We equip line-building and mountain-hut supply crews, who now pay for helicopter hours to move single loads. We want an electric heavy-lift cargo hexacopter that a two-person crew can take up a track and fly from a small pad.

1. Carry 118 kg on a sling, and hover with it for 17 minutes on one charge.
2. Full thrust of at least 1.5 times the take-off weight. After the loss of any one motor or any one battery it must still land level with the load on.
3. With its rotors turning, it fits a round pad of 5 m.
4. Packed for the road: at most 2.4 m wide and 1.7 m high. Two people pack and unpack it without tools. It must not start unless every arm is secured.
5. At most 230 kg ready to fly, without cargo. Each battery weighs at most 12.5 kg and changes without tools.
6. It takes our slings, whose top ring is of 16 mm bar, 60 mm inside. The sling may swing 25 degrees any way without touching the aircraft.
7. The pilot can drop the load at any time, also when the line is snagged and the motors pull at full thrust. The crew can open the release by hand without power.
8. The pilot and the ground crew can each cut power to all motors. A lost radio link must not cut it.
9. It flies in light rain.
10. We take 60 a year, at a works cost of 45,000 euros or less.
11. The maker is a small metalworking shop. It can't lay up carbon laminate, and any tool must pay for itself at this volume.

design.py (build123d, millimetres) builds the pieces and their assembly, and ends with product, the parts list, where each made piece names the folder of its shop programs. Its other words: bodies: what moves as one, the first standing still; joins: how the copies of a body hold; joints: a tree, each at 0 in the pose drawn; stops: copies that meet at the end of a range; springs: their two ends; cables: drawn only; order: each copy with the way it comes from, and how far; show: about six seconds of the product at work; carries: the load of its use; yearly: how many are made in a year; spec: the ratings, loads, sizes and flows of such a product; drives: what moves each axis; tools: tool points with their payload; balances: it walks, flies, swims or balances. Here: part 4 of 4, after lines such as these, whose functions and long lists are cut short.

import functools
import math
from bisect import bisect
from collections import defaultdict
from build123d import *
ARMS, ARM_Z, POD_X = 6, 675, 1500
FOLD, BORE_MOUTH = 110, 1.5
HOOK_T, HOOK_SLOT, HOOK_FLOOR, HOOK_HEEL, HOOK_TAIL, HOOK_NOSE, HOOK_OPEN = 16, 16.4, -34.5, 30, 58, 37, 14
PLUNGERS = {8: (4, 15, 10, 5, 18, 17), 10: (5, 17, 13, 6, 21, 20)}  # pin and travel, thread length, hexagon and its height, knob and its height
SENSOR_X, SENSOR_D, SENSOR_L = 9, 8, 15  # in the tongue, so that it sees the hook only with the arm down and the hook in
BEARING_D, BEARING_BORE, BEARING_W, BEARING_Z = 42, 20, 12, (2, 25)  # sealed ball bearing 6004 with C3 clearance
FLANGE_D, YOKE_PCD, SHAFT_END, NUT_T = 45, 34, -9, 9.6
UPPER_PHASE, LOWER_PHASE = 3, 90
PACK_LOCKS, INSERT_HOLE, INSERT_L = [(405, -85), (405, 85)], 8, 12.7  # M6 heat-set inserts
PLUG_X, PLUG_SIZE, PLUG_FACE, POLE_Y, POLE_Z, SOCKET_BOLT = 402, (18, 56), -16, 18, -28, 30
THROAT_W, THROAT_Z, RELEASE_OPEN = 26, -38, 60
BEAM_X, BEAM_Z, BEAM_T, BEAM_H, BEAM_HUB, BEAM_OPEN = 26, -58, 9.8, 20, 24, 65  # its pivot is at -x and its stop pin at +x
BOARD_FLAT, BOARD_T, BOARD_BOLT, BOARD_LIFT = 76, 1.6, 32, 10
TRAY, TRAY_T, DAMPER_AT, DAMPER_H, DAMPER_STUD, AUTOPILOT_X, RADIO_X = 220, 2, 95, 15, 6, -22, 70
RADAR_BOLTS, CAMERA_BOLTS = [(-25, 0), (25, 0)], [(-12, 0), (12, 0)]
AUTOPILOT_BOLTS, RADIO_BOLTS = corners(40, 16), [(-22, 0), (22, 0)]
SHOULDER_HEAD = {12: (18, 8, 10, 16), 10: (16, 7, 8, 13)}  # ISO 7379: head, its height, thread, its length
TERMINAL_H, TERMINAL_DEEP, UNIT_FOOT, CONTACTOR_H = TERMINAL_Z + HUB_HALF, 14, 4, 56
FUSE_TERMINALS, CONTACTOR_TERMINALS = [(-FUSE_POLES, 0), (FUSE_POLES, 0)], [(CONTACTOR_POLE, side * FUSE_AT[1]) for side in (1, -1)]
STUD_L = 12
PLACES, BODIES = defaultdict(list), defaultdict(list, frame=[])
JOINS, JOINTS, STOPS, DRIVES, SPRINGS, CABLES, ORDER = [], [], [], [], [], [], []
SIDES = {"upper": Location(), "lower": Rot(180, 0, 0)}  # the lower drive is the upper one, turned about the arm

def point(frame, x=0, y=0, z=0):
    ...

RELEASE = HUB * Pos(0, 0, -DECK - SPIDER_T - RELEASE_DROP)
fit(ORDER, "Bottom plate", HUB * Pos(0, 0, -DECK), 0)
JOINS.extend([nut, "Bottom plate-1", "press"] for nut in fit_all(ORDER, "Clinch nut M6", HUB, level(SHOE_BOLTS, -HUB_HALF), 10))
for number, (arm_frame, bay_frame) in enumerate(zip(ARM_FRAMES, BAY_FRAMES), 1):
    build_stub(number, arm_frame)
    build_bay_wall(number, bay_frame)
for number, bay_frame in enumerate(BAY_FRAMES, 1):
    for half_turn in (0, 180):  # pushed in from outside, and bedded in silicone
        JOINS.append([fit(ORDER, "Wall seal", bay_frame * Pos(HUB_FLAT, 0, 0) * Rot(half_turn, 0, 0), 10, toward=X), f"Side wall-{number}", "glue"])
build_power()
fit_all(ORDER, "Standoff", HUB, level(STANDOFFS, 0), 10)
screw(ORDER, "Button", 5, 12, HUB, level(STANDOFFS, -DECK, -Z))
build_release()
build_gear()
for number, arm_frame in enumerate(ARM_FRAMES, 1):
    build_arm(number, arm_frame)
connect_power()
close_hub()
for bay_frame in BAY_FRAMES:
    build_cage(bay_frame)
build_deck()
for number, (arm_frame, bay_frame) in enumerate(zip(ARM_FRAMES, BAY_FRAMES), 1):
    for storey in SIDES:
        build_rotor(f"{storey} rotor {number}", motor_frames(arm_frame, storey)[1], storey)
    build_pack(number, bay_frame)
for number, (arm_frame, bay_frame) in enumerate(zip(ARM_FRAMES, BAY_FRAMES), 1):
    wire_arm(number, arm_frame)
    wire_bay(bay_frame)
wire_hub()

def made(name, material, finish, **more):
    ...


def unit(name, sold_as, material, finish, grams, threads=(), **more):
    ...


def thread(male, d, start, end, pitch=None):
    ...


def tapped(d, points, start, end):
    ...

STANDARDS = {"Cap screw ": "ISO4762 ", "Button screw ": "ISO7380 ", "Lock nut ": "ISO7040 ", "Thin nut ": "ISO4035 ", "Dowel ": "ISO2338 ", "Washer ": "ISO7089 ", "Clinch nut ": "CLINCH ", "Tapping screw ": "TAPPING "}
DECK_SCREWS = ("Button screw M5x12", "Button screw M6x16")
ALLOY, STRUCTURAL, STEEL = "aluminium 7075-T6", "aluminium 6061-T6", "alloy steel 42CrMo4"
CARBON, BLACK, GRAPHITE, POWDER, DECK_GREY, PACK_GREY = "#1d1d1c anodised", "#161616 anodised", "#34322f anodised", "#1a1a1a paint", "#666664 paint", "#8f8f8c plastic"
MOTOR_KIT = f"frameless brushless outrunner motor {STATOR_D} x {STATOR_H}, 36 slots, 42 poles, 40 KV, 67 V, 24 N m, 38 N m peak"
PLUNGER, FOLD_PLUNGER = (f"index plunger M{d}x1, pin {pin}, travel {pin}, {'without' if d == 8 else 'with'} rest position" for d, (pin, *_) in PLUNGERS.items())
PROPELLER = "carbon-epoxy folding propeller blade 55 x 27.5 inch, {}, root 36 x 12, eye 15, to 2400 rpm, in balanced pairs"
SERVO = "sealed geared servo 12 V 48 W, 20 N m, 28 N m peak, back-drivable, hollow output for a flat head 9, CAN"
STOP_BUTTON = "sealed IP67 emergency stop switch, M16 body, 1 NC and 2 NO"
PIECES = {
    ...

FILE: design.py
    **made("Skid", STRUCTURAL, POWDER), **made("Leg", STRUCTURAL, POWDER), **made("Side rail", STRUCTURAL, POWDER), **made("Cross rail", STRUCTURAL, POWDER),
    **made("Diagonal", STRUCTURAL, POWDER), **made("Sling hoop", STRUCTURAL, POWDER), **made("Leg socket", STRUCTURAL, BLACK),
    **made("Release cheek", STRUCTURAL, BLACK), **made("Release beam", STEEL, "zinc steel"), **made("Release shaft", STEEL, "zinc steel"), **made("Release lever", ALLOY, BLACK),
    **unit("Upper blade", PROPELLER.format("clockwise"), "carbon-epoxy laminate", "#3c3c3c plastic", 275),
    **unit("Lower blade", PROPELLER.format("counter-clockwise"), "carbon-epoxy laminate", "#3c3c3c plastic", 275),
    **unit("Stator", MOTOR_KIT, "electrical steel and copper", "copper", 1840), **unit("Magnet ring", MOTOR_KIT, "steel with neodymium magnets", "#45433f paint", 630),
    "Bearing outer ring": {"bought": "BEARING 6004"}, "Bearing inner ring": {"bought": "BEARING 6004"},
    **unit("Shaft nut", "self-locking slotted nut GUK M20x1, with nylon ring", "steel", "zinc steel", 28, [thread(False, BEARING_BORE, (0, 0, 0), (0, 0, NUT_T), 1)]),
    **unit("Wave washer", "wave spring washer 15 x 28 x 0.35, free height 1.7, 130 N at 1", "spring steel", "bright steel", 1.2, flexible=True),
    **unit("Power module", "potted sensorless brushless motor driver module (ESC), 83 V, 160 A continuous, IP67, isolated DShot input, with flying leads and its own 12 V fan output", "FR4", "green", 190),
    **unit("Fan", "sealed IP68 cooling fan 60 x 60 x 15, 12 V 1.6 W", "pbt, glass-filled", "#3a3835 plastic", 42),
    **unit("Flanged bush", "flanged composite bush 12 x 14 x 9, flange 20", "mild steel strip with sintered bronze and PTFE lining", "tin-plated steel", 3.96),
    **unit("Shoulder screw 12x40", "shoulder screw 12 x 40, M10, ISO 7379, 12.9", "alloy steel 12.9", "blackened steel", 57.9, [thread(True, 10, (0, 0, 0), (0, 0, -SHOULDER_HEAD[12][3]))]),
    **unit("Shoulder screw 10x40", "shoulder screw 10 x 40, M8, ISO 7379, 12.9", "alloy steel 12.9", "blackened steel", 38.9, [thread(True, 8, (0, 0, 0), (0, 0, -SHOULDER_HEAD[10][3]))]),
    **unit("Shoulder screw 10x30", "shoulder screw 10 x 30, M8, ISO 7379, 12.9", "alloy steel 12.9", "blackened steel", 32.7, [thread(True, 8, (0, 0, 0), (0, 0, -SHOULDER_HEAD[10][3]))]),
    **unit("Plunger body", PLUNGER, "zinc steel", "zinc steel", 6, [thread(True, 8, (0, 0, 0), (0, 0, -PLUNGERS[8][1]), 1)]), **unit("Plunger pin", PLUNGER, "steel pin with a pa6 knob", "black", 6),
    **unit("Fold plunger body", FOLD_PLUNGER, "zinc steel", "zinc steel", 10, [thread(True, 10, (0, 0, 0), (0, 0, -PLUNGERS[10][1]), 1)]),
    **unit("Fold plunger pin", FOLD_PLUNGER, "steel pin with a pa6 knob", "black", 10),
    **unit("Latch sensor", "short inductive proximity switch M8x1, 12 V, 3 mm, NPN, IP67", "stainless steel", "stainless steel", 4, [thread(True, SENSOR_D, (0, 0, 0), (0, 0, SENSOR_L), 1)]),
    **unit("Cell stack", "lithium pouch cell module 18S, 66.6 V, 40 Ah, 10 C, with thermistors", "lithium pouch cells", "aluminium", 10200),
    **unit("Battery manager", "battery management and protection board 18S, 350 A, CAN, with flight mode", "FR4", "green", 160),
    **unit("Pack plug", "blind-mate battery plug 100 V 350 A, with signal and interlock pins", "PBT and plated copper", "orange plastic", 60),
    **unit("Pack socket", "blind-mate battery socket 100 V 350 A, contacts floating by 1 mm, with signal and interlock pins", "PBT and plated copper", "black plastic", 90, [thread(False, 4, (0, y, POLE_Z), (10, y, POLE_Z)) for y in (-SOCKET_BOLT, SOCKET_BOLT)]),
    **unit("Fuse", "bolt-down fuse 250 A 100 V DC, slow, in its holder with a 5 A fused tap", "PBT and copper", "red plastic", 70, tapped(6, FUSE_TERMINALS, TERMINAL_H, TERMINAL_H - TERMINAL_DEEP)),
    **unit("Contactor", "sealed magnetically latched DC contactor 100 V 250 A, 400 A for 30 s, with pre-charge, self-interrupting close and trip coils 12 V 4 W", "PBT and copper", "black plastic", 220, tapped(6, CONTACTOR_TERMINALS, TERMINAL_H, TERMINAL_H - TERMINAL_DEEP)),
    **unit("Insulator", "bus bar insulator 18 x 20, M6", "polyester, glass-filled", "red plastic", 12, tapped(6, [(0, 0)], 0, 9) + tapped(6, [(0, 0)], TERMINAL_H, TERMINAL_H - 9)),
    **{name: entry for area, grams in ((35, 10.5), (16, 4.5), (2.5, 1.2)) for name, entry in unit(f"Cable lug {area}", f"bare ring terminal {area} mm2, M6", "copper, tinned", "tin", grams).items()},
    **unit("Spring washer M6", "spring lock washer M6, DIN 127 B, 6.1 x 11.8 x 1.6", "zinc steel", "zinc steel", 0.86),
    **unit("Converter", "potted DC-DC converter 36-90 V to 12 V, 10 A, fused", "aluminium", "aluminium", 140),
    **unit("Board spacer", "brass board spacer M3 x 10, tapped through", "brass", "brass", 1.76, tapped(3, [(0, 0)], 0, 5) + tapped(3, [(0, 0)], BOARD_LIFT, 5)),
    **unit("Damper", "waisted silicone gel mount 15 x 15 M4, 0.6 N/mm, 0.25 N/mm in shear, stud 6 mm and tapped hole", "steel plates on a silicone gel body", "black", 6, [thread(True, 4, (0, 0, 0), (0, 0, -DAMPER_STUD)), *tapped(4, [(0, 0)], DAMPER_H, DAMPER_H - 5)]),
    **unit("Autopilot", "flight controller 5 V 3 W, two supply inputs, three inertial units, two barometers, 12 DShot outputs, CAN", "aluminium", "orange plastic", 75, tapped(3, AUTOPILOT_BOLTS, 0, 7)),
    **unit("Radio", "control and video link 12 V 10 W, two antenna sockets, powered Ethernet camera port, two independent cut outputs", "aluminium", "black paint", 70, tapped(3, RADIO_BOLTS, 0, 7)),
    **unit("Link antenna", "stub antenna 2.4 GHz, IP67, M12 stud, with coaxial lead", "PC", "black plastic", 20, [thread(True, 12, (0, 0, 0), (0, 0, -STUD_L), 1)]),
    **unit("Terrain radar", "radar altimeter 12 V 2 W, IP67, CAN", "PC", "black plastic", 95, tapped(4, RADAR_BOLTS, 0, 7)),
    **unit("Stop receiver", "radio switch receiver 12 V 1 W, IP67, antenna inside, two independent cut outputs that come on only by command, with a hand-held transmitter with guarded stop", "PC", "black plastic", 60, tapped(4, RADAR_BOLTS, 0, 7)),
    **unit("Camera", "pilot camera 12 V 2 W, IP67, Ethernet", "aluminium", "black plastic", 40, tapped(4, CAMERA_BOLTS, 0, 7)),
    **unit("Antenna", "helical RTK GNSS receiver 5 V 1 W, moving-base heading in pairs, M12 stud", "PC", "#3a3a3a plastic", 45, [thread(True, 12, (0, 0, 0), (0, 0, -STUD_L), 1)]),
    **unit("Status lamp", "LED status beacon 5 V 1 W, M12 stud", "PC", "#8d8cc0 plastic", 10, [thread(True, 12, (0, 0, 0), (0, 0, -STUD_L), 1)]),
    **unit("Stop button", STOP_BUTTON, "pa6", "red plastic", 16, [thread(True, 16, (0, 0, 0), (0, 0, -10), 1)]),
    **unit("Stop button nut", "hex lock nut M16x1, 19 across flats, 2.5 high", "brass", "nickel", 2, [thread(False, 16, (0, 0, 0), (0, 0, 2.5), 1)]),
    **unit("Servo case", SERVO, "aluminium", "black paint", 420), **unit("Servo output", SERVO, "steel", "steel", 25),
    **unit("Tube plug", "ribbed rubber end plug for tube 25 x 4", "rubber", "black rubber", 4.5),
    **unit("Port grommet", "push-in rubber grommet, hole 24, bore 21, wall 3", "rubber", "black rubber", 1.4), **unit("Servo grommet", "push-in rubber grommet, hole 16, bore 8, wall 4", "rubber", "black rubber", 1.5),
    **unit("Tube grommet", "push-in rubber grommet, hole 24, bore 22, wall 3", "rubber", "black rubber", 0.9),
    **unit("Lead sleeve", "silicone cable sleeve 4.2 x 2.2 x 4", "silicone", "black rubber", 0.1),
    **unit("Thumb screw", "knurled thumb screw M6 x 12, low, head 24 x 5, with nylon patch", "stainless steel 303", "stainless steel", 19.3, [thread(True, 6, (0, 0, 0), (0, 0, -12))]),
    **unit("Blind rivet", "sealed blind rivet 4.8 x 9.5, dome head, aluminium", "aluminium AlMg3.5", "black paint", 1.1, set=True),
    **unit("Insert M6", "brass heat-set insert M6 x 12.7, for a hole of 8", "brass", "brass", 2.6, tapped(6, [(0, 0)], 0, -INSERT_L)),
    **{name: {"bought": name.replace(kind, standard), "finish": "zinc steel" if name in DECK_SCREWS else "blackened steel"}
       for name in PLACES for kind, standard in STANDARDS.items() if name.startswith(kind)},
}

NUMBERS = range(1, ARMS + 1)
ROTORS = [f"{storey} rotor {k}" for k in NUMBERS for storey in SIDES]
PAYLOAD_KG, THRUST = 118, 480  # newtons from each rotor, after the coaxial loss
SLING, SLING_LOAD = point(RELEASE, 0, 0, BEAM_Z + BEAM_H / 2), round(PAYLOAD_KG * 9.81)

product = {
    "name": "Heavy-lift coaxial cargo hexacopter",
    "yearly": 60,
    "pieces": PIECES,
    "bodies": dict(BODIES),
    "joins": JOINS,
    "joints": JOINTS,
    "stops": STOPS,
    "springs": SPRINGS,
    "drives": DRIVES,
    "balances": True,
    "tools": [{"on": "Release beam-1", "at": SLING, "payload_kg": PAYLOAD_KG}],
    "carries": [{"on": ["Release beam-1"], "newtons": SLING_LOAD}],
    # 66.6 V, 113 A a pack in hover, 310 A in bursts: pack, socket, 35 mm2, fuse, link, contactor, then 16 mm2 to an upper power module and to the opposite arm's lower one; returns on the ring.
    # Each power module (160 A) drives one motor (80 A in hover, 159 A peak) by three phase leads of 16 mm2, and feeds its own logic and fan.
    # A pack's manager keeps its poles dead until the interlock pins mate, and protects the cells on the ground. In flight it only warns, so that the aircraft can land; the fuse clears a short.
    # 12 V, 9 A peak: two converters, fed from the fused taps of packs 2 and 5 ahead of the contactors, and joined by diodes on the hub board.
    # Each branch has a fuse of its own: six latch sensors, servo, radar, radio with camera, stop receiver, close coils, trip coils.
    # The contactors are latched, and need no current or signal to stay shut. The autopilot closes them through the stop button's NC contact, once all six latch inputs show their hooks in.
    # They trip (2 A for 50 ms) only if both cut outputs of the radio come on, from the pilot's guarded stop, or both of the stop receiver, from the ground crew's,
    # or by the two NO contacts of the stop button, which makes the aircraft safe at rest.
    # 5 V, 1.2 A: a fused regulator for each of the autopilot's two inputs; through it, both satellite antennas and the status lamp.
    # Each power module has a DShot pair of its own, and each latch sensor an input. CAN at 250 kbit/s, in stubs under 0.5 m that are terminated on the board, joins packs, servo and radar. The camera's Ethernet goes to the radio.
    "cables": CABLES,
    "order": ORDER,
    "show": [
        {"move": {name: 1080 for name in ROTORS}, "seconds": 1.5, "steady": True},
        {"move": {"release": RELEASE_OPEN, **{name: 1440 for name in ROTORS}}, "seconds": 0.5, "steady": True},
        {"move": {"beam": BEAM_OPEN, **{name: 1620 for name in ROTORS}}, "seconds": 0.25, "steady": True},
        {"move": {"beam": 0, **{name: 1800 + (90 + UPPER_PHASE) * name.startswith("upper") for name in ROTORS}}, "seconds": 0.8},
        {"move": {"release": 0, **{f"{name} blade {letter}": 86 * side for name in ROTORS for letter, side in (("a", -1), ("b", 1))},
                  **{f"{name} {k}": PLUNGERS[d][0] for name, d in (("plunger", 8), ("fold lock", 10)) for k in NUMBERS}}, "seconds": 1},
        {"move": {f"latch {k}": HOOK_OPEN for k in NUMBERS}, "seconds": 0.3},
        {"move": {f"fold {k}": FOLD for k in NUMBERS}, "seconds": 1.7},
        {"move": {f"fold lock {k}": 0 for k in NUMBERS}, "seconds": 0.3},
    ],
    "spec": {
        "grams": 182000,
        "volts": 66.6, "watts": 45000, "run_hours": 0.28,
        "loads": [{"on": "Release beam-1", "newtons": SLING_LOAD, "way": [0, 0, -1], "at": SLING}, {"on": "Motor plate-1", "newtons": 2 * THRUST, "way": [0, 0, 1]}],
    },
}
